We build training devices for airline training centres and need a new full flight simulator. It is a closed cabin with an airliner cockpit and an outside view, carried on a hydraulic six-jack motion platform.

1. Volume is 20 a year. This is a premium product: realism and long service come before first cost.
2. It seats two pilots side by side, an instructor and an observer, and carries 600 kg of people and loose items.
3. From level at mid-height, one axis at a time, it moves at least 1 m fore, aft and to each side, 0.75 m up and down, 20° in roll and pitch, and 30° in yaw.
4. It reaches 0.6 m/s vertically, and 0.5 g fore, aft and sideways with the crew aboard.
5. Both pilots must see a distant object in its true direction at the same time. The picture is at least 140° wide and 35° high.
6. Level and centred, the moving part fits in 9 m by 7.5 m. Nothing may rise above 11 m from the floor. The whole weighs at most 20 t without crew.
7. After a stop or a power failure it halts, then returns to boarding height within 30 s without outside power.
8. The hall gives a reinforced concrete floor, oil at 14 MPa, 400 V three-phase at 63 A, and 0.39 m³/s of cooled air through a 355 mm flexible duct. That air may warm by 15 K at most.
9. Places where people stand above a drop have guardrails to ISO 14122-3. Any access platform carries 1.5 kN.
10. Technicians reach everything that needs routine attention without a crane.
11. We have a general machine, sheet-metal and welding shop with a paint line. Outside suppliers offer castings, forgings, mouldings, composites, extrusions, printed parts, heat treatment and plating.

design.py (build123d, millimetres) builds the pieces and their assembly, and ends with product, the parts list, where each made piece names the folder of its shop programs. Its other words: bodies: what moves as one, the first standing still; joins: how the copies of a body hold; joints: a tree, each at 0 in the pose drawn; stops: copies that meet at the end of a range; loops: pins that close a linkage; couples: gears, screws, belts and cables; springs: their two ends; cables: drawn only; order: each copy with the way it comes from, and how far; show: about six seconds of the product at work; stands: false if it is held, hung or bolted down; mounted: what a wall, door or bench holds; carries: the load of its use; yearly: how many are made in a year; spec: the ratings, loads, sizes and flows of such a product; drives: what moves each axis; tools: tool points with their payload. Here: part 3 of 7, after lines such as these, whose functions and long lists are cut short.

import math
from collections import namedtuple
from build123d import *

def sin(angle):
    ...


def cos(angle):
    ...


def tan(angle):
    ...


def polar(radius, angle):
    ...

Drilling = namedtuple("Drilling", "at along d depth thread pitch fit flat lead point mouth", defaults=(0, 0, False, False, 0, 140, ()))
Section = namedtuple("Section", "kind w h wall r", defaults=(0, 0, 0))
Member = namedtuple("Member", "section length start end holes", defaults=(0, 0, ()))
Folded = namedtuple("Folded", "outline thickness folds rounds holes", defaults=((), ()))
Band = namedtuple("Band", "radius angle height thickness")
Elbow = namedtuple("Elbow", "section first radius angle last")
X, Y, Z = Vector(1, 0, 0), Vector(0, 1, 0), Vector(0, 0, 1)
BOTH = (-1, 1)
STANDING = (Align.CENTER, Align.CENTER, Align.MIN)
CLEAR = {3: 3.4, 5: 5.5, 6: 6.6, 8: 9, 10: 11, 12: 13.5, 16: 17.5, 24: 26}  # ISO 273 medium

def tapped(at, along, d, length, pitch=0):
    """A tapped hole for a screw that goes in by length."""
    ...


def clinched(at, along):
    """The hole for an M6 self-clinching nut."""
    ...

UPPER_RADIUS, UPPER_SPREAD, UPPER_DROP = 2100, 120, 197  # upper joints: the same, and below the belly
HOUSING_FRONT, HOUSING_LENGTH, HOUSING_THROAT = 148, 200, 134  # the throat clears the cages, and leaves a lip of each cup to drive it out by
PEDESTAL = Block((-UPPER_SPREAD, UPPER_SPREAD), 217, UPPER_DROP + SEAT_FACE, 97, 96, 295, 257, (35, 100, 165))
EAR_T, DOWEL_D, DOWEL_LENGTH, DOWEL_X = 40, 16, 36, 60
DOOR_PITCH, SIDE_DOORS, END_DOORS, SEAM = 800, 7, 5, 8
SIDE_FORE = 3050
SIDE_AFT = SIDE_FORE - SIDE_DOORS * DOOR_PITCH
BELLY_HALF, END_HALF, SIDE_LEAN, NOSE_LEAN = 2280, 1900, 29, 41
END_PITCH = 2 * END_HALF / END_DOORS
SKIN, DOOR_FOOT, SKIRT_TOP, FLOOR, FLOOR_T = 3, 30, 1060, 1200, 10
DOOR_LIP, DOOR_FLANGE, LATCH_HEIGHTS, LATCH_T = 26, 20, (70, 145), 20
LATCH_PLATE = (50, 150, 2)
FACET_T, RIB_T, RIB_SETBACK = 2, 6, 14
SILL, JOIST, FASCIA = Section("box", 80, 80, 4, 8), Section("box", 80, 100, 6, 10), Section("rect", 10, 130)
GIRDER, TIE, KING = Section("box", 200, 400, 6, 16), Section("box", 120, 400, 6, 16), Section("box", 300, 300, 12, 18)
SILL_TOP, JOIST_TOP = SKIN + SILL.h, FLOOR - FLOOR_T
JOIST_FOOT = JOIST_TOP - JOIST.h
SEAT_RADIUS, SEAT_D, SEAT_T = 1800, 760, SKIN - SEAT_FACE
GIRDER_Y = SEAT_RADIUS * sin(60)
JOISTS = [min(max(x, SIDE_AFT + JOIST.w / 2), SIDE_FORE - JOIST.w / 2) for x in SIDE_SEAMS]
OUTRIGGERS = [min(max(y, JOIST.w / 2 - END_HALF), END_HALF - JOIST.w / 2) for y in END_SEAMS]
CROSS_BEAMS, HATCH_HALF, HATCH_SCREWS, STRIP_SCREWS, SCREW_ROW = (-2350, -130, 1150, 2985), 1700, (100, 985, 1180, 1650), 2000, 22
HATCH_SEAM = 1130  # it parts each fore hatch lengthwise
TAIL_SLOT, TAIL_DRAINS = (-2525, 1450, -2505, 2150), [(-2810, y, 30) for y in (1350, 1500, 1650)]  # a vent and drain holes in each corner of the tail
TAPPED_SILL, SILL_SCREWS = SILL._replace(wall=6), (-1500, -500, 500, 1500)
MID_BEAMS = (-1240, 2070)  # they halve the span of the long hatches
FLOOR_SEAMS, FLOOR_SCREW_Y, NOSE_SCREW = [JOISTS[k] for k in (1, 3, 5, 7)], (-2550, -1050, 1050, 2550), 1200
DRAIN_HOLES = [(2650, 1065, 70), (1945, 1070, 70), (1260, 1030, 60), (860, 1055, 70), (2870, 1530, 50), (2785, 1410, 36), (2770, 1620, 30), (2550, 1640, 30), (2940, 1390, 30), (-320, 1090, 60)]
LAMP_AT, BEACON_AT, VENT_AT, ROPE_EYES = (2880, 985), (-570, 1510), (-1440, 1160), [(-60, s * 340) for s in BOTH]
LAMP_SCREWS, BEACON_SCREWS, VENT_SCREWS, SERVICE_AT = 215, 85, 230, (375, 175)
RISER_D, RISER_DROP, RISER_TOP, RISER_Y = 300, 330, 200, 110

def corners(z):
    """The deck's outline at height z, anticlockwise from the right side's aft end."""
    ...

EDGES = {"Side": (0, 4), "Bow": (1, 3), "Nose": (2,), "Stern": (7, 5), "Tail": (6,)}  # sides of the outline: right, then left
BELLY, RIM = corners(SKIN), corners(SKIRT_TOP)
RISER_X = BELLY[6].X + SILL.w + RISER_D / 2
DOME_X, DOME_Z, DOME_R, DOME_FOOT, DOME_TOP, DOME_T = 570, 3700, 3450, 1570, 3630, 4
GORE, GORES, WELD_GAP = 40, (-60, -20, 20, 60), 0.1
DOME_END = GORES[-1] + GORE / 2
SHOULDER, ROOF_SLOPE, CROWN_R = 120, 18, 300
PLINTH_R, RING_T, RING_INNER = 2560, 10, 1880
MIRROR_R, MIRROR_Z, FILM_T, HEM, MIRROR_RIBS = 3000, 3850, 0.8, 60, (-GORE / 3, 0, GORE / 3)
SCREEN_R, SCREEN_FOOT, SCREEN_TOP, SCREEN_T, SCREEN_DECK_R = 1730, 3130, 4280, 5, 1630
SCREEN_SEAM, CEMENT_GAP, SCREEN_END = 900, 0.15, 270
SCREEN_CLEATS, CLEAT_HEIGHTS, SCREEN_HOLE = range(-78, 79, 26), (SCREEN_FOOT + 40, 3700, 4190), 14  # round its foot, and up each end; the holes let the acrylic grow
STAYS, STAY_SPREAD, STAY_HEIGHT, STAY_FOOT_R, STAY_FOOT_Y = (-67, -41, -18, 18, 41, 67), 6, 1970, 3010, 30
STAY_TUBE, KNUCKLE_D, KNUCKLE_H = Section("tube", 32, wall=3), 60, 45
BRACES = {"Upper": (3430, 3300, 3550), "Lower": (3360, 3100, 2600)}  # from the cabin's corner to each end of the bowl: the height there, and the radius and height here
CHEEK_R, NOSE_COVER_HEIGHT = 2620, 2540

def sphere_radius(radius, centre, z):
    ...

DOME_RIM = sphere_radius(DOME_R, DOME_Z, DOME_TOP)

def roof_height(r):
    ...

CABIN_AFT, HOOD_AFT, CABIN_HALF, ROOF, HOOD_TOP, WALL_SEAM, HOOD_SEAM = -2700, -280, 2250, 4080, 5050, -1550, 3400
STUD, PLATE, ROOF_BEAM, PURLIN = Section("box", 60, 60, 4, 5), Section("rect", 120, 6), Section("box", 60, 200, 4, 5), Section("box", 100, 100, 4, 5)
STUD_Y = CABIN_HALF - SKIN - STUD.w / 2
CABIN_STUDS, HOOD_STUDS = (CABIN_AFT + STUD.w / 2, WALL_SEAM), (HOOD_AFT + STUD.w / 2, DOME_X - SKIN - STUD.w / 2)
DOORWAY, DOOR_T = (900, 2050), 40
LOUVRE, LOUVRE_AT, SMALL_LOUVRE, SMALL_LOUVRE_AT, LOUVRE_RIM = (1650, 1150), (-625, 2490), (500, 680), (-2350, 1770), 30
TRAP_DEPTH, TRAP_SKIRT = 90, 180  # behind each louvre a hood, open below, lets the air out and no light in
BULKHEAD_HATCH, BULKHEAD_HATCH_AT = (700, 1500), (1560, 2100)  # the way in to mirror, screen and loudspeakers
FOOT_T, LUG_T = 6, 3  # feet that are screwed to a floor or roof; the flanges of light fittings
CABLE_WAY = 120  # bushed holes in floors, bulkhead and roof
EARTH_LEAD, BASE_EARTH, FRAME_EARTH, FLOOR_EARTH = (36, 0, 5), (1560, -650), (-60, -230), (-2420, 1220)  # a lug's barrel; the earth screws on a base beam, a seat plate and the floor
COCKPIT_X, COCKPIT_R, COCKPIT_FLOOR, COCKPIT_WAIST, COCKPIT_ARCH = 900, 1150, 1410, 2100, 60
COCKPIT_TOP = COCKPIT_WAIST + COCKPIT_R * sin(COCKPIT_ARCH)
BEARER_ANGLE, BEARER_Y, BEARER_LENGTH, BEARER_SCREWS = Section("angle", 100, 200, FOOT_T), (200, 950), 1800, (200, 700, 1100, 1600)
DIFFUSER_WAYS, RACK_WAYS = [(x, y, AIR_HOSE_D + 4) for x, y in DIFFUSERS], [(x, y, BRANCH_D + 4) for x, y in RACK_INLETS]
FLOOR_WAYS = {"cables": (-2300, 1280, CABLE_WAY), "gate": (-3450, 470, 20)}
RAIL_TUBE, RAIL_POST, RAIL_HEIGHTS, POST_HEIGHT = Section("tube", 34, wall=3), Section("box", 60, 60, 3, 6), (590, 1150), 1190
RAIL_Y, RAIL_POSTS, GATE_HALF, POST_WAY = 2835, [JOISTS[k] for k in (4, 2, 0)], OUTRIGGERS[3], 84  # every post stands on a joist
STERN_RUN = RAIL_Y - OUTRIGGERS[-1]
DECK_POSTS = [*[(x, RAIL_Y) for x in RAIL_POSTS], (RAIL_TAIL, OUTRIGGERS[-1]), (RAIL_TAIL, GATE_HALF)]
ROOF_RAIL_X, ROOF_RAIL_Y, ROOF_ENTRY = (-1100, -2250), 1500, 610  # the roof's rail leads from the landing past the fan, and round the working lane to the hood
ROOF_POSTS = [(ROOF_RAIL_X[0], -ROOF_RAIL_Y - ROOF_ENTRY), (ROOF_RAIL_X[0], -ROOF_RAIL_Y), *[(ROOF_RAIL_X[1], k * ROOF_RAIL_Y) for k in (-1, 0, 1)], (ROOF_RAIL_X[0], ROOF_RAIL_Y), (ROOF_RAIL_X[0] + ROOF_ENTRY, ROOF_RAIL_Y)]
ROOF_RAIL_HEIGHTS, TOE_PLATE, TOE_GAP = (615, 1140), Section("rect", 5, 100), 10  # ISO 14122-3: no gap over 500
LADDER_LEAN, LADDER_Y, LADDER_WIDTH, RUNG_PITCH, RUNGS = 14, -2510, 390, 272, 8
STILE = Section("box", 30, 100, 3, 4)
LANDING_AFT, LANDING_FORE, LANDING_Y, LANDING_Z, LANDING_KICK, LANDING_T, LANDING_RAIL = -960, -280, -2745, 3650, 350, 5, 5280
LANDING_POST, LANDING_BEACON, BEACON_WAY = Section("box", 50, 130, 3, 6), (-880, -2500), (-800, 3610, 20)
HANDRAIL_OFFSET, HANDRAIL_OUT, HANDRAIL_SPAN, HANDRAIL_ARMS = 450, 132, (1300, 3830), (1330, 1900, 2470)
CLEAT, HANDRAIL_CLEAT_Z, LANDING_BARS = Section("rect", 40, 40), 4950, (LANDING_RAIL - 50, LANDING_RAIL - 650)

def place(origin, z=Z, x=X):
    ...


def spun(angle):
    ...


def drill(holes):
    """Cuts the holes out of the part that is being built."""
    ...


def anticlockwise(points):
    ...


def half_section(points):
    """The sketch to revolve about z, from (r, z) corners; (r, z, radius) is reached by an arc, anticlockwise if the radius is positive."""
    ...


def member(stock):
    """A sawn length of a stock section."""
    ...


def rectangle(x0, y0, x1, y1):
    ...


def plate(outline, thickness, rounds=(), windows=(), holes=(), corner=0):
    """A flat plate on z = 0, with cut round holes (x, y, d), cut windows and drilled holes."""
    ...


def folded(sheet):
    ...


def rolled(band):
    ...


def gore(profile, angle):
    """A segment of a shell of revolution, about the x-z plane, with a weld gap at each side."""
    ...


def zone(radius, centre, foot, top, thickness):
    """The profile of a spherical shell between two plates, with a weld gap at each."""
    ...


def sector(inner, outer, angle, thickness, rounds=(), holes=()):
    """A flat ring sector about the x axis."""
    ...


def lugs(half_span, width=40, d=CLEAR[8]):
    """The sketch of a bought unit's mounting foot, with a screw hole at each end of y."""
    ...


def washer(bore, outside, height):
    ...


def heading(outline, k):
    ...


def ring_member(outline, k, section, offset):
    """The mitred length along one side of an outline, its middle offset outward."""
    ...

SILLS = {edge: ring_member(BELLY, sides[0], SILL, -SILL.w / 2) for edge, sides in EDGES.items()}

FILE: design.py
for _edge in ("Nose", "Tail"):  # the belly's ends are screwed to these
    SILLS[_edge] = SILLS[_edge]._replace(section=TAPPED_SILL, holes=[tapped((SILLS[_edge].length / 2 + y, 0, -SILL.h / 2), Z, 6, TAPPED_SILL.wall) for y in SILL_SCREWS])
FASCIAS = {edge: ring_member(RIM, sides[0], FASCIA, FASCIA.w / 2) for edge, sides in EDGES.items()}
CROSS_HALF, RIM_HALF = BELLY[4].Y - SILL.w, RIM[4].Y
CROSS_BEAM = Member(TAPPED_SILL, 2 * CROSS_HALF, holes=[tapped((CROSS_HALF + s * y, u * SCREW_ROW, -SILL.h / 2), Z, 6, TAPPED_SILL.wall) for y in (*HATCH_SCREWS, STRIP_SCREWS) for s in BOTH for u in BOTH])
FLOOR_JOIST = Member(JOIST, 2 * RIM_HALF, holes=[tapped((RIM_HALF + y, u * SCREW_ROW, JOIST.h / 2), -Z, 6, JOIST.wall) for y in FLOOR_SCREW_Y for u in BOTH])
NOSE_OUTRIGGER = Member(JOIST, RIM[2].X - SIDE_FORE, holes=[tapped((NOSE_SCREW, 0, JOIST.h / 2), -Z, 6, JOIST.wall)])
TAIL_OUTRIGGER = Member(JOIST, SIDE_AFT - RIM[6].X)
MAIN_GIRDER, CROSS_GIRDER = Member(GIRDER, SIDE_FORE - SIDE_AFT), Member(GIRDER, 2 * GIRDER_Y - GIRDER.w)
KING_CAP_T = 15
KING_POST = Member(KING, JOIST_FOOT - GIRDER.h - KING_CAP_T - SKIN)
TIE_START = Vector(SEAT_RADIUS - KING.w / 2, 75, 350)
TIE_BEAM = Member(TIE, 2 * (TIE_START.X * sin(60) - TIE_START.Y * cos(60)), -30, 30)
AIR_RISER = Member(Section("tube", RISER_D, wall=3), RISER_DROP + RISER_TOP)
PEDESTAL_FRONT = UPPER_RADIUS - HOUSING_FRONT - SEAT_RADIUS
SEAT_HOLES = [*[tapped((PEDESTAL_FRONT - z, s * PEDESTAL.bolt_x, 0), Z, 24, SEAT_T) for s in BOTH for z in PEDESTAL.bolt_z],
              *[Drilling((PEDESTAL_FRONT - HOUSING_LENGTH / 2, s * DOWEL_X, 0), Z, DOWEL_D, SEAT_T + 6, fit=True) for s in BOTH],
              *[tapped((x, y, 0), Z, 16, SEAT_T) for x, y in ROPE_EYES], tapped((*FRAME_EARTH, SEAT_T), -Z, 8, 13)]
SEAT_CUT = (*polar(SEAT_RADIUS, 60), SEAT_D + 10)


def make_side_sill():
    return member(SILLS["Side"])


def make_side_fascia():
    return member(FASCIAS["Side"])


def make_bow_sill():
    return member(SILLS["Bow"])


def make_bow_fascia():
    return member(FASCIAS["Bow"])


def make_nose_sill():
    return member(SILLS["Nose"])


def make_nose_fascia():
    return member(FASCIAS["Nose"])


def make_stern_sill():
    return member(SILLS["Stern"])


def make_stern_fascia():
    return member(FASCIAS["Stern"])


def make_tail_sill():
    return member(SILLS["Tail"])


def make_tail_fascia():
    return member(FASCIAS["Tail"])


def make_cross_beam():
    return member(CROSS_BEAM)


def make_floor_joist():
    return member(FLOOR_JOIST)


def make_nose_outrigger():
    return member(NOSE_OUTRIGGER)


def make_tail_outrigger():
    return member(TAIL_OUTRIGGER)


def make_main_girder():
    return member(MAIN_GIRDER)


def make_cross_girder():
    return member(CROSS_GIRDER)


def make_king_post():
    return member(KING_POST)


def make_tie_beam():
    return member(TIE_BEAM)


def make_air_riser():
    return member(AIR_RISER)


def make_seat_plate():
    with BuildPart() as seat:
        Cylinder(SEAT_D / 2, SEAT_T, align=STANDING)
        drill(SEAT_HOLES)
    return seat.part


def make_king_cap():
    half = KING.w / 2 + 20
    return plate(rectangle(-half, -half, half, half), KING_CAP_T, [(-120, -120, 20)], corner=10)


def rib(lean):
    """x outward from the sill's face, y up."""
    edge = [((z - SKIN) * tan(lean) - RIB_SETBACK, z) for z in (DOOR_FOOT + 10, SKIRT_TOP)]
    window = [(0, SILL_TOP + 250), *[((z - SKIN) * tan(lean) - 110, z) for z in (SILL_TOP + 250, JOIST_FOOT - 90)], (0, JOIST_FOOT - 90)]
    return plate([(-SILL.w, SILL_TOP), (0, SILL_TOP), (0, edge[0][1]), *edge, (edge[1][0], JOIST_FOOT), (-SILL.w, JOIST_FOOT)], RIB_T, windows=[window])


def make_side_rib():
    return rib(SIDE_LEAN)


def make_nose_rib():
    return rib(NOSE_LEAN)


def keeper_holes(lean):
    inward = Vector(-cos(lean), sin(lean))
    return [tapped(Vector((z - SKIN) * tan(lean), z, LATCH_T / 2) + inward * SKIN, inward, 8, 13) for z in LATCH_HEIGHTS]


def keeper(lean):
    slope = [((z - SKIN) * tan(lean) - SKIN / cos(lean), z) for z in (LATCH_HEIGHTS[0] - 25, LATCH_HEIGHTS[1] + 30)]
    return plate([(0, slope[0][1]), *slope, (slope[1][0] - 60, slope[1][1]), (-40, SILL_TOP), (0, SILL_TOP)], LATCH_T, holes=keeper_holes(lean))


def make_side_keeper():
    return keeper(SIDE_LEAN)


def make_nose_keeper():
    return keeper(NOSE_LEAN)


def skirt_door(pitch, lean):
    """y up the slope, z inward. The lip at the top tucks behind the fascia."""
    half, top = (pitch - SEAM) / 2 - 2 * SKIN, (SKIRT_TOP - DOOR_FOOT) / cos(lean) - 2 * SKIN * tan(lean / 2) - 0.5
    flange = [(90, SKIN, DOOR_FLANGE)]
    folds = [((half, top), (-half, top), [(lean, SKIN, DOOR_LIP)]), ((half, 70), (half, top - 30), flange), ((-half, top - 30), (-half, 70), flange)]
    return Folded(rectangle(-half, 0, half, top), SKIN, folds, [(0, (z - DOOR_FOOT) / cos(lean), CLEAR[8]) for z in LATCH_HEIGHTS])


SIDE_DOOR, NOSE_DOOR, TAIL_DOOR = skirt_door(DOOR_PITCH, SIDE_LEAN), skirt_door(END_PITCH, NOSE_LEAN), skirt_door(END_PITCH, SIDE_LEAN)


def make_side_door():
    return folded(SIDE_DOOR)


def make_nose_door():
    return folded(NOSE_DOOR)


def make_tail_door():
    return folded(TAIL_DOOR)


def make_latch_plate():  # origin on the lower fastener; its slot takes the upper one of a side door or a nose door
    width, length, thickness = LATCH_PLATE
    near, far = ((LATCH_HEIGHTS[1] - LATCH_HEIGHTS[0]) / cos(lean) for lean in (SIDE_LEAN, NOSE_LEAN))
    with BuildPart() as latch:
        add(plate(rectangle(-width / 2, -width / 2, width / 2, length - width / 2), thickness, [(0, 0, CLEAR[8])], corner=8))
        with BuildSketch(), Locations((0, (near + far) / 2)):
            SlotCenterToCenter(far - near, CLEAR[8], rotation=90)
        extrude(amount=thickness, mode=Mode.SUBTRACT)
    return latch.part


def make_door_fastener():
    with BuildPart() as fastener:
        revolve(half_section([(0, -16), (4, -16), (4, 0), (15, 0), (15, 3), (11, 7), (0, 7)]), Axis.Z)
        with Locations((0, 0, 7)):
            Box(30, 2.5, 6, mode=Mode.SUBTRACT)
    return fastener.part


FACET_FOOT, FACET_TOP = [corner + Z * (SILL.r + 2) for corner in BELLY], corners(FLOOR - FASCIA.h)


def facet_plane(k):
    along = heading(BELLY, k)
    return Plane(origin=FACET_FOOT[k], x_dir=along, z_dir=along.cross(FACET_TOP[k] - FACET_FOOT[k]))


def facet(k, rounds=()):
    after = (k + 1) % 8
    return plate([facet_plane(k).to_local_coords(p) for p in (FACET_FOOT[k], FACET_FOOT[after], FACET_TOP[after], FACET_TOP[k])], FACET_T, rounds)


def make_bow_facet():
    return facet(EDGES["Bow"][0], [(*SERVICE_AT, 12)])


def make_stern_facet():
    return facet(EDGES["Stern"][0])


def hatch_screws(k):
    aft, fore = CROSS_BEAMS[k], CROSS_BEAMS[k + 1]
    return [(x, y) for x in (aft + SCREW_ROW, *[x + SCREW_ROW for x in MID_BEAMS if aft < x < fore], fore - SCREW_ROW) for y in HATCH_SCREWS if math.dist((x, y), SEAT_CUT[:2]) > SEAT_CUT[2] / 2]


BELLY_FITTINGS = {"Belly lamp": (LAMP_AT, LAMP_SCREWS), "Warning beacon": (BEACON_AT, BEACON_SCREWS), "Belly vent": (VENT_AT, VENT_SCREWS)}
STRIP_SCREW_PLACES = [(x + (SCREW_ROW if x < CROSS_BEAMS[-1] else -SCREW_ROW), STRIP_SCREWS) for x in CROSS_BEAMS + MID_BEAMS]
NOSE_BELLY_SCREWS, TAIL_BELLY_SCREWS = ([(x, s * y) for y in (*HATCH_SCREWS, STRIP_SCREWS) for s in BOTH] + [(sill, y) for y in SILL_SCREWS]
                                        for x, sill in ((CROSS_BEAMS[-1] + SCREW_ROW, BELLY[2].X - SILL.w / 2), (CROSS_BEAMS[0] - SCREW_ROW, BELLY[6].X + SILL.w / 2)))


def hatch_holes(k, inner=0, outer=HATCH_HALF):
    return [clinched((x, y + s * span, 0), Z) for (x, y), span in BELLY_FITTINGS.values() if CROSS_BEAMS[k] < x < CROSS_BEAMS[k + 1] for s in BOTH if inner < y + s * span < outer]


def clearance(places, d):
    return [(x, y, CLEAR[d]) for x, y in places]


def hatch(cut, k, inner=0, outer=HATCH_HALF):
    """The left one of a pair, between two cross beams; the right one is the same, turned over."""
    aft, fore = CROSS_BEAMS[k], CROSS_BEAMS[k + 1]
    rounds = [*clearance(hatch_screws(k), 6), *DRAIN_HOLES, *[(x, y, 60) for (x, y), _ in BELLY_FITTINGS.values()]]
    outline = rectangle(aft + SEAM / 2, inner + SEAM / 2, fore - SEAM / 2, outer - SEAM / 2)
    return plate(outline, SKIN, [cut, *[(x, y, d) for x, y, d in rounds if aft < x < fore and inner < y < outer]], holes=hatch_holes(k, inner, outer))


HATCHES = {"Aft hatch": (0,), "Mid hatch": (1,), "Fore hatch": (2, 0, HATCH_SEAM), "Side hatch": (2, HATCH_SEAM)}


def make_aft_hatch():
    return hatch((-SEAT_RADIUS, 0, SEAT_CUT[2]), *HATCHES["Aft hatch"])


def make_mid_hatch():
    return hatch(SEAT_CUT, *HATCHES["Mid hatch"])


def make_fore_hatch():
    return hatch(SEAT_CUT, *HATCHES["Fore hatch"])


def make_side_hatch():
    return hatch(SEAT_CUT, *HATCHES["Side hatch"])


def make_belly_strip():
    return plate(rectangle(CROSS_BEAMS[0] + 1, HATCH_HALF, CROSS_BEAMS[-1] - 1, BELLY[4].Y - 1), SKIN, [SEAT_CUT, *clearance(STRIP_SCREW_PLACES, 6)])


def belly_end(x, first, rounds, windows=()):
    edge = corners(SKIN - 2)
    rim = [edge[(first + k) % 8] for k in range(4)]
    return plate([(x, rim[0].Y), *rim, (x, rim[-1].Y)], SKIN, rounds, windows)


def make_nose_belly():
    return belly_end(CROSS_BEAMS[-1], 1, clearance(NOSE_BELLY_SCREWS, 6))


def make_tail_belly():
    rounds = [*clearance(TAIL_BELLY_SCREWS, 6), (RISER_X, RISER_Y, RISER_D + 6), *[(x, s * y, d) for x, y, d in TAIL_DRAINS for s in BOTH]]
    return belly_end(CROSS_BEAMS[0], 5, rounds, [[(x, s * y) for x, y in rectangle(*TAIL_SLOT)] for s in BOTH])


TAPS = {"floor": [], "cockpit floor": [], "cockpit roof": [], "roof": []}  # holes for what is screwed to these plates: M8 in floors, M6 in roofs
FLOOR_ENDS = [RIM[6].X, *FLOOR_SEAMS, RIM[2].X]


def floor_screws(k):
    aft, fore = FLOOR_ENDS[k], FLOOR_ENDS[k + 1]
    rows = [x for joist in JOISTS for x in (joist - SCREW_ROW, joist + SCREW_ROW) if aft < x < fore]
    nose = [(SIDE_FORE + NOSE_SCREW, y) for y in (OUTRIGGERS[1], OUTRIGGERS[-2]) if fore > SIDE_FORE]
    return [(x, y) for x in sorted({rows[0], rows[-1]}) for y in FLOOR_SCREW_Y] + nose


def taps(where, thickness, aft=-math.inf, fore=math.inf):
    return [tapped((x, y, thickness), -Z, 6 if "roof" in where else 8, thickness) for x, y in TAPS[where] if aft < x < fore]


def floor_holes(k):
    sunk = [Drilling((x, y, FLOOR_T), -Z, CLEAR[6], FLOOR_T + 4, lead=3.45) for x, y in floor_screws(k)]  # for ISO 10642 heads
    return sunk + taps("floor", FLOOR_T, FLOOR_ENDS[k], FLOOR_ENDS[k + 1])


def floor_panel(k):
    with BuildPart() as panel:
        with BuildSketch():
            Polygon(*anticlockwise(corners(SKIRT_TOP - 3)), align=None)
            Polygon(*rectangle(FLOOR_ENDS[k] + 0.5, -RIM_HALF, FLOOR_ENDS[k + 1] - 0.5, RIM_HALF), align=None, mode=Mode.INTERSECT)
            for x, y, d in [*FLOOR_WAYS.values(), *DIFFUSER_WAYS, *RACK_WAYS]:
                with Locations((x, y)):
                    Circle(d / 2, mode=Mode.SUBTRACT)
            with Locations(*[(x, s * y) for x, y in DECK_POSTS for s in BOTH]):
                Rectangle(POST_WAY, POST_WAY, mode=Mode.SUBTRACT)
        extrude(amount=FLOOR_T)
        drill(floor_holes(k))
    return panel.part


def make_tail_floor():
    return floor_panel(0)


def make_aft_floor():
    return floor_panel(1)


def make_mid_floor():
    return floor_panel(2)


def make_fore_floor():
    return floor_panel(3)


def make_nose_floor():
    return floor_panel(4)


# ================================================================ Display

BOWL_PROFILE = zone(DOME_R, DOME_Z, DOME_FOOT, DOME_TOP - RING_T, DOME_T)


def roof_line(depth):
    """Rim, end of the shoulder and crown of the roof, at a depth under its outer face."""
    r = SHOULDER - depth
    return [(DOME_RIM - depth, DOME_TOP + WELD_GAP), (DOME_RIM - SHOULDER + r * sin(ROOF_SLOPE), DOME_TOP + r * cos(ROOF_SLOPE)), (CROWN_R, roof_height(CROWN_R) - depth / cos(ROOF_SLOPE))]


def make_bowl_gore():
    return gore(BOWL_PROFILE, GORE)


# The roof is a lid that lifts off, for film and screen. It is screwed to cleats on the upper ring, and its crown to a ledge on the hood
LID_R, LID_HOLE, LID_BEARINGS, LID_NORMAL = 3300, 11, MIRROR_RIBS, Vector(sin(ROOF_SLOPE), 0, cos(ROOF_SLOPE))
CLEAT_TOP = Vector(LID_R, 0, roof_height(LID_R) - DOME_T / cos(ROOF_SLOPE))
LID_SPOTS = [spun(angle) * place(CLEAT_TOP + LID_NORMAL * DOME_T, LID_NORMAL, Y) for angle in LID_BEARINGS]
LID_HOLES = [Drilling((spot * Pos(0, 0, 1)).position, -spot.z_axis.direction, LID_HOLE, 2 * DOME_T) for spot in LID_SPOTS]
ROOF_CLEAT = Member(CLEAT, CLEAT_TOP.Z - DOME_TOP, 0, -ROOF_SLOPE, [tapped((CLEAT_TOP.Z - DOME_TOP, 0, 0), -Vector(*polar(1, ROOF_SLOPE)), 8, 14)])
CROWN_Z, CROWN_SCREWS, LEDGE_LENGTH = roof_height(CROWN_R) - 0.7 * RING_T, [(CLEAT.w / 2, s * 150) for s in BOTH], 400
CROWN_LEDGE = Member(CLEAT, LEDGE_LENGTH, holes=[tapped((LEDGE_LENGTH / 2 + y, 0, CLEAT.h / 2), -Z, 8, 10) for _, y in CROWN_SCREWS])


def make_roof_gore():
    outer, inner = roof_line(0), roof_line(DOME_T)
    with BuildPart() as panel:
        add(gore([outer[0], (*outer[1], SHOULDER), outer[2], inner[2], inner[1], (*inner[0], DOME_T - SHOULDER)], GORE))
        drill(LID_HOLES)
    return panel.part


def make_roof_cleat():
    return member(ROOF_CLEAT)


def make_crown_ledge():
    return member(CROWN_LEDGE)


def make_lid_washer():  # ISO 7093
    return washer(8.4, 24, SCREEN_WASHER_T)


FILM_FOOT, FILM_RIM = (sphere_radius(MIRROR_R, MIRROR_Z, z) for z in (DOME_FOOT, DOME_TOP))
LOWER_CLAMP_SCREWS, UPPER_CLAMP_SCREWS = ([polar(r, (k - 2) * GORE / 5) for k in range(5)] for r in (FILM_FOOT - HEM / 2 - 4, FILM_RIM + HEM / 2 + 2))
CLAMP_T = 5


# The film is clamped on as a cone, and taped to a rail at each end. 1.7 kPa of the blowers' 3 draw it 231 deep, into the sphere, where their sensors hold it. It then pulls with 2.4 N/mm.
def make_mirror_film():  # it is drawn thick
    foot, rim, inner = DOME_FOOT + FILM_T, DOME_TOP + FILM_T, MIRROR_R - FILM_T
    with BuildPart() as film:
        add(gore([(FILM_FOOT - HEM, DOME_FOOT), (FILM_FOOT, DOME_FOOT), (FILM_RIM, DOME_TOP, MIRROR_R), (FILM_RIM + HEM, DOME_TOP), (FILM_RIM + HEM, rim),
                  (sphere_radius(inner, MIRROR_Z, rim), rim), (sphere_radius(inner, MIRROR_Z, foot), foot, -inner), (FILM_FOOT - HEM, foot)], 2 * DOME_END))
        with Locations(*[Vector(x, y, z).rotate(Axis.Z, angle) for screws, z in ((LOWER_CLAMP_SCREWS, DOME_FOOT), (UPPER_CLAMP_SCREWS, DOME_TOP)) for x, y in screws for angle in GORES]):
            Cylinder(CLEAR[8] / 2, 4 * FILM_T, mode=Mode.SUBTRACT)
    return film.part


def make_lower_film_clamp():
    return sector(FILM_FOOT - HEM, FILM_FOOT - 8, GORE, CLAMP_T, clearance(LOWER_CLAMP_SCREWS, 8))

def make_upper_film_clamp():
    return sector(FILM_RIM + 4, FILM_RIM + HEM, GORE, CLAMP_T, clearance(UPPER_CLAMP_SCREWS, 8))


def upright_plate(outline, thickness, rounds=()):
    """A plate that stands in a radial plane: x is the radius, y the height."""
    with BuildPart() as piece:
        extrude(half_section(outline).rotate(Axis.X, -90), amount=thickness, dir=Z)
        for x, y, d in rounds:
            with Locations((x, y)):
                Hole(d / 2)
    return piece.part


def make_mirror_rib():  # it holds the rings apart against the film's pull
    outer, inner, top = DOME_R - DOME_T - WELD_GAP, MIRROR_R + 50, DOME_TOP - RING_T
    outline = [(sphere_radius(outer, DOME_Z, DOME_FOOT), DOME_FOOT), (sphere_radius(outer, DOME_Z, top), top, outer), (sphere_radius(inner, MIRROR_Z, top), top), (sphere_radius(inner, MIRROR_Z, DOME_FOOT), DOME_FOOT, -inner)]
    return upright_plate(outline, SKIN, [((sphere_radius(outer, DOME_Z, z) + sphere_radius(inner, MIRROR_Z, z)) / 2, z, 240) for z in range(1800, 3500, 400)])


FILM_RAIL_W, FILM_RAIL_T = 80, 20
FILM_RAIL_R = MIRROR_R + FILM_RAIL_T
FILM_RAIL_FOOT, FILM_RAIL_TOP = (math.degrees(math.asin((z - MIRROR_Z) / r)) for z, r in ((DOME_FOOT, FILM_RAIL_R), (DOME_TOP - RING_T, MIRROR_R)))
FILM_RAIL = Band(FILM_RAIL_R, FILM_RAIL_TOP - FILM_RAIL_FOOT, FILM_RAIL_W, FILM_RAIL_T)


def make_film_rail():  # behind each end of the film, from ring to ring
    return rolled(FILM_RAIL)


PLINTH = Band(PLINTH_R, GORE - 0.02, DOME_FOOT - RING_T - FLOOR - FOOT_T, DOME_T)
PLINTH_SCREWS = [polar(PLINTH_R - 60, s * 15) for s in BOTH]
LOWER_RING_HOLES, UPPER_RING_HOLES = ([tapped((x, y, RING_T), -Z, 8, RING_T) for x, y in screws] for screws in (LOWER_CLAMP_SCREWS, UPPER_CLAMP_SCREWS))
SUCTION_WAY = (2300, 1750, 40)  # in each end of the bowl, for the blower's hose
CLEAT_BAR, SCREEN_WASHER_T = Section("rect", 12, 50), 2
CLEAT_LEAN = math.degrees(math.asin((MIRROR_Z - CLEAT_HEIGHTS[0]) / SCREEN_R))
CLEAT_SCREW = (CLEAT_HEIGHTS[0] - SCREEN_FOOT - CLEAT_BAR.w / 2 * sin(CLEAT_LEAN)) / cos(CLEAT_LEAN)
SCREEN_CLEAT = Member(CLEAT_BAR, CLEAT_SCREW + 15, CLEAT_LEAN, holes=[tapped((CLEAT_SCREW, CLEAT_BAR.w / 2, 0), -Y, 8, CLEAT_BAR.w)])


def screen_spot(azimuth, z):
    """A place on the screen's outside: z points to its centre, x up its face."""
    at = Vector(*polar(sphere_radius(SCREEN_R, MIRROR_Z, z), azimuth), z)
    inward = Z * MIRROR_Z - at
    return place(at, inward, inward.cross(Z).cross(inward))


FOOT_SPOTS = [screen_spot(azimuth, CLEAT_HEIGHTS[0]) for azimuth in SCREEN_CLEATS]
END_SPOTS = {s: [screen_spot(s * SCREEN_CLEATS[-1], z) for z in CLEAT_HEIGHTS[1:]] for s in BOTH}
SCREEN_SPOTS = FOOT_SPOTS + END_SPOTS[-1] + END_SPOTS[1]
SCREEN_PANELS = {-1: (-SCREEN_R, -SCREEN_SEAM), 0: (CEMENT_GAP - SCREEN_SEAM, SCREEN_SEAM - CEMENT_GAP), 1: (SCREEN_SEAM, SCREEN_R)}
SCREEN_HOLES = {k: [Drilling((spot * Pos(0, 0, -1)).position, spot.z_axis.direction, SCREEN_HOLE, 2 * SCREEN_T) for spot in SCREEN_SPOTS if right < spot.position.Y < left] for k, (right, left) in SCREEN_PANELS.items()}


def screen_panel(k):
    right, left = SCREEN_PANELS[k]
    with BuildPart() as panel:
        revolve(half_section(zone(SCREEN_R, MIRROR_Z, SCREEN_FOOT, SCREEN_TOP, SCREEN_T)).rotate(Axis.Z, -90), Axis.Z, 180)
        with Locations((SCREEN_END, right)):
            Box(SCREEN_R, left - right, SCREEN_TOP, align=Align.MIN, mode=Mode.INTERSECT)
        drill(SCREEN_HOLES[k])
    return panel.part


def make_screen_centre():
    return screen_panel(0)


def make_left_screen_wing():
    return screen_panel(1)


def make_right_screen_wing():
    return screen_panel(-1)


def make_screen_cleat():
    return member(SCREEN_CLEAT)


def make_screen_washer():
    return washer(8.4, 24, SCREEN_WASHER_T)


def make_screen_stile():  # it stands outside each end of the screen, and reaches under its deck
    inner, under, top = SCREEN_R + 2, SCREEN_FOOT - RING_T, CLEAT_HEIGHTS[-1] + 25
    heel, back = SCREEN_DECK_R + 2, SCREEN_R + 90
    return upright_plate([(heel - 300, under), (heel - 300, under - 40), (heel + 60, under - 100), (back, CLEAT_HEIGHTS[1] - 200), (back, top), (sphere_radius(inner, MIRROR_Z, top), top),
                          (heel, MIRROR_Z - math.sqrt(inner**2 - heel**2), -inner), (heel, under)], RING_T)


def make_plinth_foot():
    return sector(PLINTH_R - 100, PLINTH_R + 15, GORE, FOOT_T, clearance(PLINTH_SCREWS, 8))


def make_plinth():
    return rolled(PLINTH)


def make_lower_mirror_ring():
    return sector(RING_INNER, BOWL_PROFILE[0][0], GORE, RING_T, holes=LOWER_RING_HOLES)


def make_upper_mirror_ring():
    return sector(FILM_RIM + 1, DOME_RIM, GORE, RING_T, holes=UPPER_RING_HOLES)


def make_bowl_end():
    roof = roof_line(0)
    outline = [(RING_INNER, FLOOR), (CHEEK_R + 15, FLOOR), (CHEEK_R + 15, DOME_FOOT), (BOWL_PROFILE[0][0], DOME_FOOT), (*roof[0], DOME_R), (*roof[1], SHOULDER), (RING_INNER, roof_height(RING_INNER) - 0.3)]
    return upright_plate(outline, SKIN, [SUCTION_WAY])


CHEEK_ROOT = Vector(DOME_X, CABIN_HALF)
CHEEK_RUN = Vector(DOME_X, 0) + Vector(*polar(CHEEK_R, DOME_END)) + Vector(*polar(SKIN, DOME_END + 90)) - CHEEK_ROOT
WEDGE_PLANE = Plane(origin=(DOME_X, 0, roof_height(0)), x_dir=X, z_dir=(0, tan(ROOF_SLOPE) / sin(DOME_END), 1))


def wedge_height(y):
    return roof_height(y / sin(DOME_END))


BOWL_TIE_AT = Vector(DOME_X - SKIN, 1900, 3950)
BOWL_TIE = Member(CLEAT, SKIN + BOWL_TIE_AT.Y / tan(DOME_END) - SKIN / sin(DOME_END), 0, 90 - DOME_END)


def make_bowl_tie():  # from the hood's joist, it holds the bowl's end under the lid
    return member(BOWL_TIE)


def make_cheek():
    length, along = CHEEK_RUN.length - 3.3, CHEEK_RUN.normalized()
    return plate([(0, FLOOR), (length, FLOOR), *[(x, wedge_height(CABIN_HALF + x * along.Y)) for x in (length, 0)]], SKIN)


def make_roof_wedge():
    near, far = polar(CROWN_R + 8, DOME_END), polar(CHEEK_R + 15, DOME_END)
    plan = [(0, near[1]), (near[0] + 15, near[1]), (far[0] + 15, far[1]), (0, CABIN_HALF + 15)]
    return plate([WEDGE_PLANE.to_local_coords(Vector(DOME_X + x, y, wedge_height(y))) for x, y in plan], SKIN)


def half_disc(radius, thickness, tail=0, rounds=(), holes=()):
    """A plate that is round toward +x and runs back square by tail."""
    with BuildPart() as disc:
        with BuildSketch():
            with BuildLine():
                ThreePointArc((0, -radius), (radius, 0), (0, radius))
                Polyline((0, radius), *([(-tail, radius), (-tail, -radius)] if tail else []), (0, -radius))
            make_face()
            for x, y, d in rounds:
                with Locations((x, y)):
                    Circle(d / 2, mode=Mode.SUBTRACT)
        extrude(amount=thickness)
        drill(holes)
    return disc.part


def make_roof_crown():
    return half_disc(CROWN_R - WELD_GAP, RING_T, rounds=clearance(CROWN_SCREWS, 8))


def make_screen_deck():  # it carries the screen and keeps its light off the cockpit
    return half_disc(SCREEN_DECK_R, RING_T, STUD.w + 15)


def dome_point(azimuth, z):
    return Vector(*polar(sphere_radius(DOME_R, DOME_Z, z), azimuth), z)


KNUCKLE_OUTSIDE = [(0, KNUCKLE_H + KNUCKLE_D / 2), (KNUCKLE_D / 2, KNUCKLE_H, -KNUCKLE_D / 2), (KNUCKLE_D / 2, 0)]
KNUCKLE_NORMAL = (dome_point(STAY_SPREAD, STAY_HEIGHT) - Z * DOME_Z).normalized()
KNUCKLE_ROOT = dome_point(STAY_SPREAD, STAY_HEIGHT)
STAY_ROOT = Vector(STAY_FOOT_R, STAY_FOOT_Y, FLOOR + FOOT_T)
STAY_RUN = KNUCKLE_ROOT + KNUCKLE_NORMAL * KNUCKLE_H - STAY_ROOT
STAY = Member(STAY_TUBE, STAY_RUN.length - math.sqrt((KNUCKLE_D / 2) ** 2 - (STAY_TUBE.w / 2 - STAY_TUBE.wall) ** 2), STAY_RUN.get_angle(Z))
FOOT_SCREWS = 75


BOWL_END_NORMAL = Vector(*polar(1, DOME_END + 90))


def brace_ends(name):
    """The left brace's root on the cabin's wall, its knuckle's root on the bowl's end, and its run to the knuckle's ball."""
    height, r, z = BRACES[name]
    root, knuckle = Vector(HOOD_STUDS[1], CABIN_HALF, height), Vector(*polar(r, DOME_END), z) + X * DOME_X + BOWL_END_NORMAL * SKIN
    return root, knuckle, knuckle + BOWL_END_NORMAL * KNUCKLE_H - root


def brace(name):
    run = brace_ends(name)[2]
    slant = BOWL_END_NORMAL.get_angle(-run)
    return Member(STAY_TUBE, run.length - (KNUCKLE_D / 2 - (STAY_TUBE.w / 2 - STAY_TUBE.wall) * cos(slant)) / sin(slant), run.get_angle(Y))


def make_upper_brace():
    return member(brace("Upper"))


def make_lower_brace():
    return member(brace("Lower"))


def make_stay_knuckle():
    with BuildPart() as knuckle:
        revolve(half_section([*KNUCKLE_OUTSIDE, (0, 0)]), Axis.Z)
    return knuckle.part


def make_foot_plate():  # under the stays and the ladder
    with BuildPart() as foot:
        extrude(lugs(FOOT_SCREWS, 64), amount=FOOT_T)
    return foot.part


def make_nose_cover():  # on the bowl's nose; z is the bowl's normal
    with BuildPart() as cover:
        with BuildSketch(Plane.XY.offset(-20)):
            RectangleRounded(460, 400, 20)
        extrude(amount=34)
        with Locations(Plane.XY.offset(14)):
            with GridLocations(400, 340, 2, 2):
                Cylinder(14, 8, align=STANDING)
            Box(140, 110, 45, align=STANDING)
        with Locations((0, 0, -DOME_R)):
            Sphere(DOME_R, rotation=(0, 90, 0), mode=Mode.SUBTRACT)
    return cover.part


# ================================================================ Cabin

ROOF_T = 6
WALL_INSIDE = CABIN_HALF - SKIN
SOLE_SCREW_ROW, SIDE_SOLE_SCREWS, REAR_SOLE_SCREWS = 35, (-2400, -1300, 200), (-1400, 1400)
SIDE_SOLE_LENGTH, REAR_SOLE_HALF = DOME_X - SKIN - CABIN_AFT, WALL_INSIDE - PLATE.w
SIDE_SOLE = Member(PLATE, SIDE_SOLE_LENGTH, holes=[Drilling((x - CABIN_AFT, SOLE_SCREW_ROW, PLATE.h / 2), -Z, CLEAR[8], 10) for x in SIDE_SOLE_SCREWS])
REAR_SOLE = Member(PLATE, 2 * REAR_SOLE_HALF, holes=[Drilling((y + REAR_SOLE_HALF, -SOLE_SCREW_ROW, PLATE.h / 2), -Z, CLEAR[8], 10) for y in REAR_SOLE_SCREWS])
STUD_FOOT = FLOOR + PLATE.h
CABIN_STUD, HOOD_STUD = Member(STUD, ROOF - ROOF_T - ROOF_BEAM.h - STUD_FOOT), Member(STUD, HOOD_TOP - SKIN - STUD.h - STUD_FOOT)
ROOF_JOIST, HOOD_JOIST = Member(ROOF_BEAM, 2 * WALL_INSIDE), Member(ROOF_BEAM, 2 * (WALL_INSIDE - STUD.w))
TOP_JOIST, LINTEL = Member(STUD, 2 * WALL_INSIDE), Member(STUD, DOORWAY[0])
AFT_PURLIN, FORE_PURLIN = Member(PURLIN, CABIN_STUDS[1] - CABIN_STUDS[0] - STUD.w), Member(PURLIN, HOOD_STUDS[0] - CABIN_STUDS[1] - STUD.w)  # they carry the roof's guard posts
SCREEN_HANGER = Member(STUD, ROOF - ROOF_T - ROOF_BEAM.h - SCREEN_FOOT)
BULKHEAD_WAY, ROOF_WAY = (1500, 3100, CABLE_WAY), (-100, 1500, CABLE_WAY)


def make_stay():
    return member(STAY)


def make_side_sole():
    return member(SIDE_SOLE)


def make_rear_sole():
    return member(REAR_SOLE)


def make_cabin_stud():
    return member(CABIN_STUD)


def make_hood_stud():
    return member(HOOD_STUD)


def make_roof_joist():
    return member(ROOF_JOIST)


def make_hood_joist():
    return member(HOOD_JOIST)


def make_top_joist():
    return member(TOP_JOIST)


def make_aft_purlin():
    return member(AFT_PURLIN)


def make_fore_purlin():
    return member(FORE_PURLIN)


def make_screen_hanger():
    return member(SCREEN_HANGER)


def make_lintel():
    return member(LINTEL)


def louvre_screws(size):
    return [(u * (size[0] - LOUVRE_RIM) / 2, v * (size[1] - LOUVRE_RIM) / 2) for u in BOTH for v in BOTH]


def wall_holes(size, at):
    return [clinched((at[0] + u, at[1] + v, SKIN), -Z) for u, v in louvre_screws(size)]


def wall(outline, size, at, rounds=()):
    """y up, with the opening for a louvre or hatch."""
    u, v = size[0] / 2 - LOUVRE_RIM, size[1] / 2 - LOUVRE_RIM
    return plate(outline, SKIN, rounds, [rectangle(at[0] - u, at[1] - v, at[0] + u, at[1] + v)], holes=wall_holes(size, at))


def make_aft_wall():
    return wall(rectangle(CABIN_AFT - SKIN, FLOOR, WALL_SEAM - 0.5, ROOF), SMALL_LOUVRE, SMALL_LOUVRE_AT)


def make_fore_wall():
    return wall([(WALL_SEAM + 0.5, FLOOR), (DOME_X, FLOOR), (DOME_X, HOOD_SEAM), (HOOD_AFT - SKIN, HOOD_SEAM), (HOOD_AFT - SKIN, ROOF), (WALL_SEAM + 0.5, ROOF)], LOUVRE, LOUVRE_AT, [BEACON_WAY])


def make_hood_side():
    return plate(rectangle(HOOD_AFT - SKIN, HOOD_SEAM, DOME_X, HOOD_TOP), SKIN)


def make_rear_wall():  # one half, x across
    jamb, head = DOORWAY[0] / 2, STUD_FOOT + DOORWAY[1]
    return plate([(jamb, FLOOR), (WALL_INSIDE, FLOOR), (WALL_INSIDE, ROOF), (0.5, ROOF), (0.5, head), (jamb, head)], SKIN)


def make_bulkhead():  # one half; it shuts the display off from the instructor's cabin
    arch = [((COCKPIT_R - 50) * cos(a), COCKPIT_WAIST + (COCKPIT_R - 50) * sin(a)) for a in (COCKPIT_ARCH, COCKPIT_ARCH / 2, 0)]
    top = ROOF - ROOF_T - PURLIN.h - 20
    return wall([(arch[-1][0], STUD_FOOT), (WALL_INSIDE, STUD_FOOT), (WALL_INSIDE, top), (0.5, top), (0.5, arch[0][1]), *arch], BULKHEAD_HATCH, BULKHEAD_HATCH_AT, [BULKHEAD_WAY])


def make_bulkhead_hatch():
    u, v = BULKHEAD_HATCH[0] / 2, BULKHEAD_HATCH[1] / 2
    return plate(rectangle(-u, -v, u, v), SKIN, clearance(louvre_screws(BULKHEAD_HATCH), 6), corner=5)


def light_trap(width, height):
    """For an opening of that size; y up, z toward the wall."""
    t = FACET_T
    u, top, foot, flange = width / 2 - t, height / 2, -height / 2 - TRAP_SKIRT, [(90, t, TRAP_DEPTH - 2 * t)]
    return Folded(rectangle(-u, foot, u, top), t, [((u, foot), (u, top - 3), flange), ((-u, top - 3), (-u, foot), flange), ((u - 3, top), (3 - u, top), flange)])


LOUVRE_AFT, TRAP_FORE = LOUVRE_AT[0] - LOUVRE[0] / 2 + LOUVRE_RIM, HOOD_AFT - SKIN - FACET_T - 1
LIGHT_TRAP, SMALL_LIGHT_TRAP = light_trap(TRAP_FORE - LOUVRE_AFT, LOUVRE[1] - 2 * LOUVRE_RIM), light_trap(*(size - 2 * LOUVRE_RIM for size in SMALL_LOUVRE))


def make_light_trap():
    return folded(LIGHT_TRAP)


def make_small_light_trap():
    return folded(SMALL_LIGHT_TRAP)


def make_louvre_blank():  # it shuts the part of the louvre that lies ahead of the bulkhead
    u, v = (size / 2 - LOUVRE_RIM + 7 for size in LOUVRE)
    return plate(rectangle(HOOD_AFT + STUD.w + 1, LOUVRE_AT[1] - v, LOUVRE_AT[0] + u, LOUVRE_AT[1] + v), FACET_T)


def post_ways(aft, fore):
    return [rectangle(x - POST_WAY / 2, y - POST_WAY / 2, x + POST_WAY / 2, y + POST_WAY / 2) for x, y in ROOF_POSTS if aft < x < fore]


def make_aft_roof():
    return plate(rectangle(CABIN_AFT, -WALL_INSIDE, WALL_SEAM - 0.5, WALL_INSIDE), ROOF_T, (), post_ways(CABIN_AFT, WALL_SEAM), taps("roof", ROOF_T, fore=WALL_SEAM))


def make_fore_roof():  # the projectors stand on it
    notches = [rectangle(x - STUD.w / 2 - 1, s * (WALL_INSIDE - STUD.w - 1), x + STUD.w / 2 + 1, s * CABIN_HALF) for x in HOOD_STUDS for s in BOTH]
    return plate(rectangle(WALL_SEAM + 0.5, -WALL_INSIDE, DOME_X - SKIN, WALL_INSIDE), ROOF_T, [ROOF_WAY], notches + post_ways(WALL_SEAM, HOOD_AFT), taps("roof", ROOF_T, WALL_SEAM))


HOOD_FAN_Y, HOOD_FAN = 1900, (160, 500, 850)
HOOD_WAY = (-1300, ROOF + 35, BEACON_WAY[2])  # for the lead of the roof's stop button
HOOD_HATCH, HOOD_HATCH_AT = (1400, 760), (0, ROOF + 450)  # the projectors are changed through it


def make_hood_back():
    return wall(rectangle(-WALL_INSIDE, ROOF, WALL_INSIDE, HOOD_TOP - SKIN), HOOD_HATCH, HOOD_HATCH_AT, [(-HOOD_FAN_Y, ROOF + HOOD_FAN[2] / 2, 400), HOOD_WAY])


def make_hood_hatch():  # its slots let the fan's air out
    u, v = HOOD_HATCH[0] / 2, HOOD_HATCH[1] / 2
    slots = [rectangle(40 * k - 5, 0, 40 * k + 5, v - 60) for k in range(-15, 16)]
    return plate(rectangle(-u, -v, u, v), SKIN, clearance(louvre_screws(HOOD_HATCH), 6), slots, corner=5)


def make_hood_front():  # open under the display's roof, for the projectors' beams
    opening = [(y, roof_height(abs(y)) - 60) for y in (-CROWN_R, CROWN_R)]
    return plate([(-WALL_INSIDE, ROOF - 60), (-STUD_Y + 60, ROOF - 60), *opening, (STUD_Y - 60, ROOF - 60), (WALL_INSIDE, ROOF - 60), (WALL_INSIDE, HOOD_TOP - SKIN), (-WALL_INSIDE, HOOD_TOP - SKIN)], SKIN)


def make_hood_top():
    return plate(rectangle(HOOD_AFT - SKIN, -WALL_INSIDE, DOME_X, WALL_INSIDE), SKIN)


def louvre(size):
    inner = (size[0] - 2 * LOUVRE_RIM, size[1] - 2 * LOUVRE_RIM)
    blades = round(inner[1] / 90)
    with BuildPart() as grille:
        with BuildSketch():
            Rectangle(*size)
            Rectangle(*inner, mode=Mode.SUBTRACT)
            with Locations(*louvre_screws(size)):
                Circle(CLEAR[6] / 2, mode=Mode.SUBTRACT)
        extrude(amount=LUG_T)
        with BuildSketch(Plane.YZ):
            with GridLocations(inner[1] / blades, 1, blades, 1):
                Polygon((-42, 36), (38, 0.5), (44, 0.5), (-42, 39), align=None)
        extrude(amount=inner[0] / 2 + 4, both=True)
    return grille.part


def make_louvre():
    return louvre(LOUVRE)


def make_small_louvre():
    return louvre(SMALL_LOUVRE)


# The door is sold hung in its frame, with lock and door switch, and is drawn shut, in one piece
def make_cabin_door():  # x across, y up, z outward
    with BuildPart() as door:
        with BuildSketch():
            Rectangle(*DOORWAY, align=(Align.CENTER, Align.MIN))
        extrude(amount=-STUD.w)
        with BuildSketch():
            with Locations((0, 30)):
                Rectangle(DOORWAY[0] - 80, DOORWAY[1] - 70, align=(Align.CENTER, Align.MIN))
        extrude(amount=DOOR_T - STUD.w, mode=Mode.SUBTRACT)
        with Locations((DOORWAY[0] / 2 - 110, 1030, 0)):
            Cylinder(12, 80)
            with Locations((-50, 0, 40)):
                Box(130, 24, 16)
    return door.part


# ================================================================ Ladder, landing and guardrails

LADDER_WAY = Vector(sin(LADDER_LEAN), 0, cos(LADDER_LEAN))
LADDER_STILE = Member(Section("box", STILE.h, STILE.w, STILE.wall, STILE.r), (LANDING_Z - FLOOR - FOOT_T) / cos(LADDER_LEAN), LADDER_LEAN, LADDER_LEAN)
LADDER_FOOT = Vector(LANDING_AFT + 55, LADDER_Y, LANDING_Z) - LADDER_WAY * LADDER_STILE.length
RUNG = Member(RAIL_TUBE, LADDER_WIDTH - STILE.w)
HANDRAIL = Member(RAIL_TUBE, HANDRAIL_SPAN[1] - HANDRAIL_SPAN[0])
ARM_BEND = 2.5 * RAIL_TUBE.w
GUARD_POST, ROOF_POST = Member(RAIL_POST, POST_HEIGHT + FLOOR_T), Member(RAIL_POST, POST_HEIGHT + ROOF_T)
SIDE_RAIL, AFT_RAIL = (Member(RAIL_TUBE, fore - aft - RAIL_POST.w) for fore, aft in (RAIL_POSTS[:2], RAIL_POSTS[1:]))
ROOF_BAYS = {"Entry": ROOF_ENTRY, "Roof": ROOF_RAIL_X[0] - ROOF_RAIL_X[1], "Cross": ROOF_RAIL_Y}
ROOF_RAILS, TOE_PLATES = ({bay: Member(section, span - RAIL_POST.w) for bay, span in ROOF_BAYS.items()} for section in (RAIL_TUBE, TOE_PLATE))
STERN_RAIL = Member(RAIL_TUBE, (STERN_RUN - RAIL_POST.w / 2) / cos(45), -45, 45)
TAIL_RAIL = Member(RAIL_TUBE, RAIL_Y - STERN_RUN - GATE_HALF - RAIL_POST.w)
END_RAIL = Member(RAIL_TUBE, 300)  # from the foremost post to within 90 of the bowl's end
LANDING_UPRIGHT = Member(LANDING_POST, LANDING_RAIL - LANDING_Z)
LANDING_UPRIGHTS = (LANDING_AFT + LANDING_POST.h / 2, LANDING_FORE - LANDING_POST.h / 2)
LANDING_BAR = Member(RAIL_TUBE, LANDING_UPRIGHTS[1] - LANDING_UPRIGHTS[0] - LANDING_POST.h)
LANDING_CLEAT, LANDING_TIE = Member(CLEAT, 250), Member(CLEAT, LANDING_POST.w - LANDING_Y - CABIN_HALF)


def landing():
    t, r = LANDING_T, 8
    x0, x1, y0, y1, kick = LANDING_AFT, LANDING_FORE - r - t, LANDING_Y + r + t, -CABIN_HALF - r - t, [(90, r, LANDING_KICK - r - t)]
    return Folded(rectangle(x0, y0, x1, y1), t, [((x0, y0), (x1 - t, y0), kick), ((x1 - t, y1), (x0, y1), [(90, r, 100)]), ((x1, y0 + t), (x1, y1 - t), kick)],
                  holes=[clinched((LANDING_BEACON[0], LANDING_BEACON[1] + s * BEACON_SCREWS, 0), Z) for s in BOTH])


LANDING = landing()


def make_landing():
    return folded(LANDING)


def make_ladder_stile():
    return member(LADDER_STILE)


def make_rung():
    return member(RUNG)


def make_handrail():
    return member(HANDRAIL)


def make_guard_post():
    return member(GUARD_POST)


def tube_plug(tube, head, depth):
    """A ribbed plug in the end of a tube that runs down from z = 0."""
    # Its ribs are larger than the bore, and are drawn as they lie in it

    def outline(inset, z):
        with BuildSketch(Plane.XY.offset(z), mode=Mode.PRIVATE) as level:
            if tube.kind == "tube":
                Circle(tube.w / 2 - inset)
            else:
                RectangleRounded(tube.w - 2 * inset, tube.h - 2 * inset, max(tube.r - inset, 0.5))
        return level.sketch

    sleeve = tube.wall + 1.2
    with BuildPart() as piece:
        extrude(outline(0, 0), amount=head)
        fillet(piece.edges().group_by(Axis.Z)[-1], 0.4 * head)
        extrude(outline(sleeve, -depth), amount=depth)
        for k in (1, 2, 3):
            extrude(outline(tube.wall, -0.3 * depth * k), amount=1)
        extrude(outline(sleeve + 1.6, -depth), amount=depth, mode=Mode.SUBTRACT)
    return piece.part


def make_post_plug():
    return tube_plug(RAIL_POST, 5, 17)


def make_rail_plug():
    return tube_plug(RAIL_TUBE, 4, 13)


def make_grommet():
    r = BEACON_WAY[2] / 2
    with BuildPart() as grommet:
        revolve(half_section([(3.5, 2), (r + 2.5, 2), (r + 2.5, 0), (r, 0), (r, -SKIN), (r + 0.8, -SKIN), (r - 1, -SKIN - 4), (3.5, -SKIN - 4)]), Axis.Z)
    return grommet.part


def make_side_rail():
    return member(SIDE_RAIL)


def make_end_rail():
    return member(END_RAIL)


def make_aft_rail():
    return member(AFT_RAIL)


def make_entry_rail():
    return member(ROOF_RAILS["Entry"])


def make_entry_toe_plate():
    return member(TOE_PLATES["Entry"])


def make_roof_rail():
    return member(ROOF_RAILS["Roof"])


def make_roof_toe_plate():
    return member(TOE_PLATES["Roof"])


def make_cross_rail():
    return member(ROOF_RAILS["Cross"])


def make_cross_toe_plate():
    return member(TOE_PLATES["Cross"])


GATE_SWITCH = (0, GATE_HALF - RAIL_POST.w / 2 - 20, 800)


def make_boarding_gate():  # sold with weld-on spring hinges, strike and locking switch, and drawn shut, in one piece
    half, (low, high), bar = GATE_HALF - RAIL_POST.w / 2, ROOF_RAIL_HEIGHTS, 30
    with BuildPart() as gate:
        with BuildSketch(Plane.YZ):
            with Locations((0, TOE_GAP)):
                RectangleRounded(2 * half - 2 * bar, high + bar / 2 - TOE_GAP, 60, align=(Align.CENTER, Align.MIN))
            for foot, top in ((TOE_GAP + TOE_PLATE.h, low), (low + bar / 2, high)):  # above its toe plate, and above its knee rail
                with Locations((0, foot)):
                    RectangleRounded(2 * half - 4 * bar, top - bar / 2 - foot, 30, align=(Align.CENTER, Align.MIN), mode=Mode.SUBTRACT)
        extrude(amount=bar / 2, both=True)
        with Locations((0, 20 - half, 200), (0, 20 - half, high - 160), GATE_SWITCH):
            Box(40, 40, 80, align=STANDING)
    return gate.part


def make_roof_post():
    return member(ROOF_POST)


def make_landing_cleat():  # two make the landing's end plate a bracket on the hood's stud, and one holds the handrail's top
    return member(LANDING_CLEAT)


def make_landing_tie():
    return member(LANDING_TIE)


def make_stern_rail():
    return member(STERN_RAIL)


def make_tail_rail():
    return member(TAIL_RAIL)


def make_landing_upright():
    return member(LANDING_UPRIGHT)


def make_landing_bar():
    return member(LANDING_BAR)


HANDRAIL_ARM = Elbow(RAIL_TUBE, HANDRAIL_OUT - ARM_BEND, ARM_BEND, 90, HANDRAIL_OFFSET - ARM_BEND - RAIL_TUBE.w / 2)


def bent_tube(tube):
    with BuildPart() as piece:
        with BuildLine(Plane.XZ) as path:
            straight = Line((0, 0), (0, tube.first))
            bend = RadiusArc(straight @ 1, (tube.radius * (1 - cos(tube.angle)), tube.first + tube.radius * sin(tube.angle)), tube.radius)
            if tube.last:
                Line(bend @ 1, bend @ 1 + Vector(sin(tube.angle), cos(tube.angle)) * tube.last)
        with BuildSketch():
            Circle(tube.section.w / 2)
            Circle(tube.section.w / 2 - tube.section.wall, mode=Mode.SUBTRACT)
        sweep(path=path.wire())
    return piece.part


def make_handrail_arm():
    return bent_tube(HANDRAIL_ARM)


# ================================================================ Cockpit and equipment

COCKPIT_BEARER = Member(BEARER_ANGLE, BEARER_LENGTH, holes=[Drilling((x, 60, BEARER_ANGLE.wall), -Z, CLEAR[8], 14) for x in BEARER_SCREWS])
SCREEN_POST = Member(Section("rect", 60, 60), SCREEN_FOOT - RING_T - COCKPIT_TOP - ROOF_T)
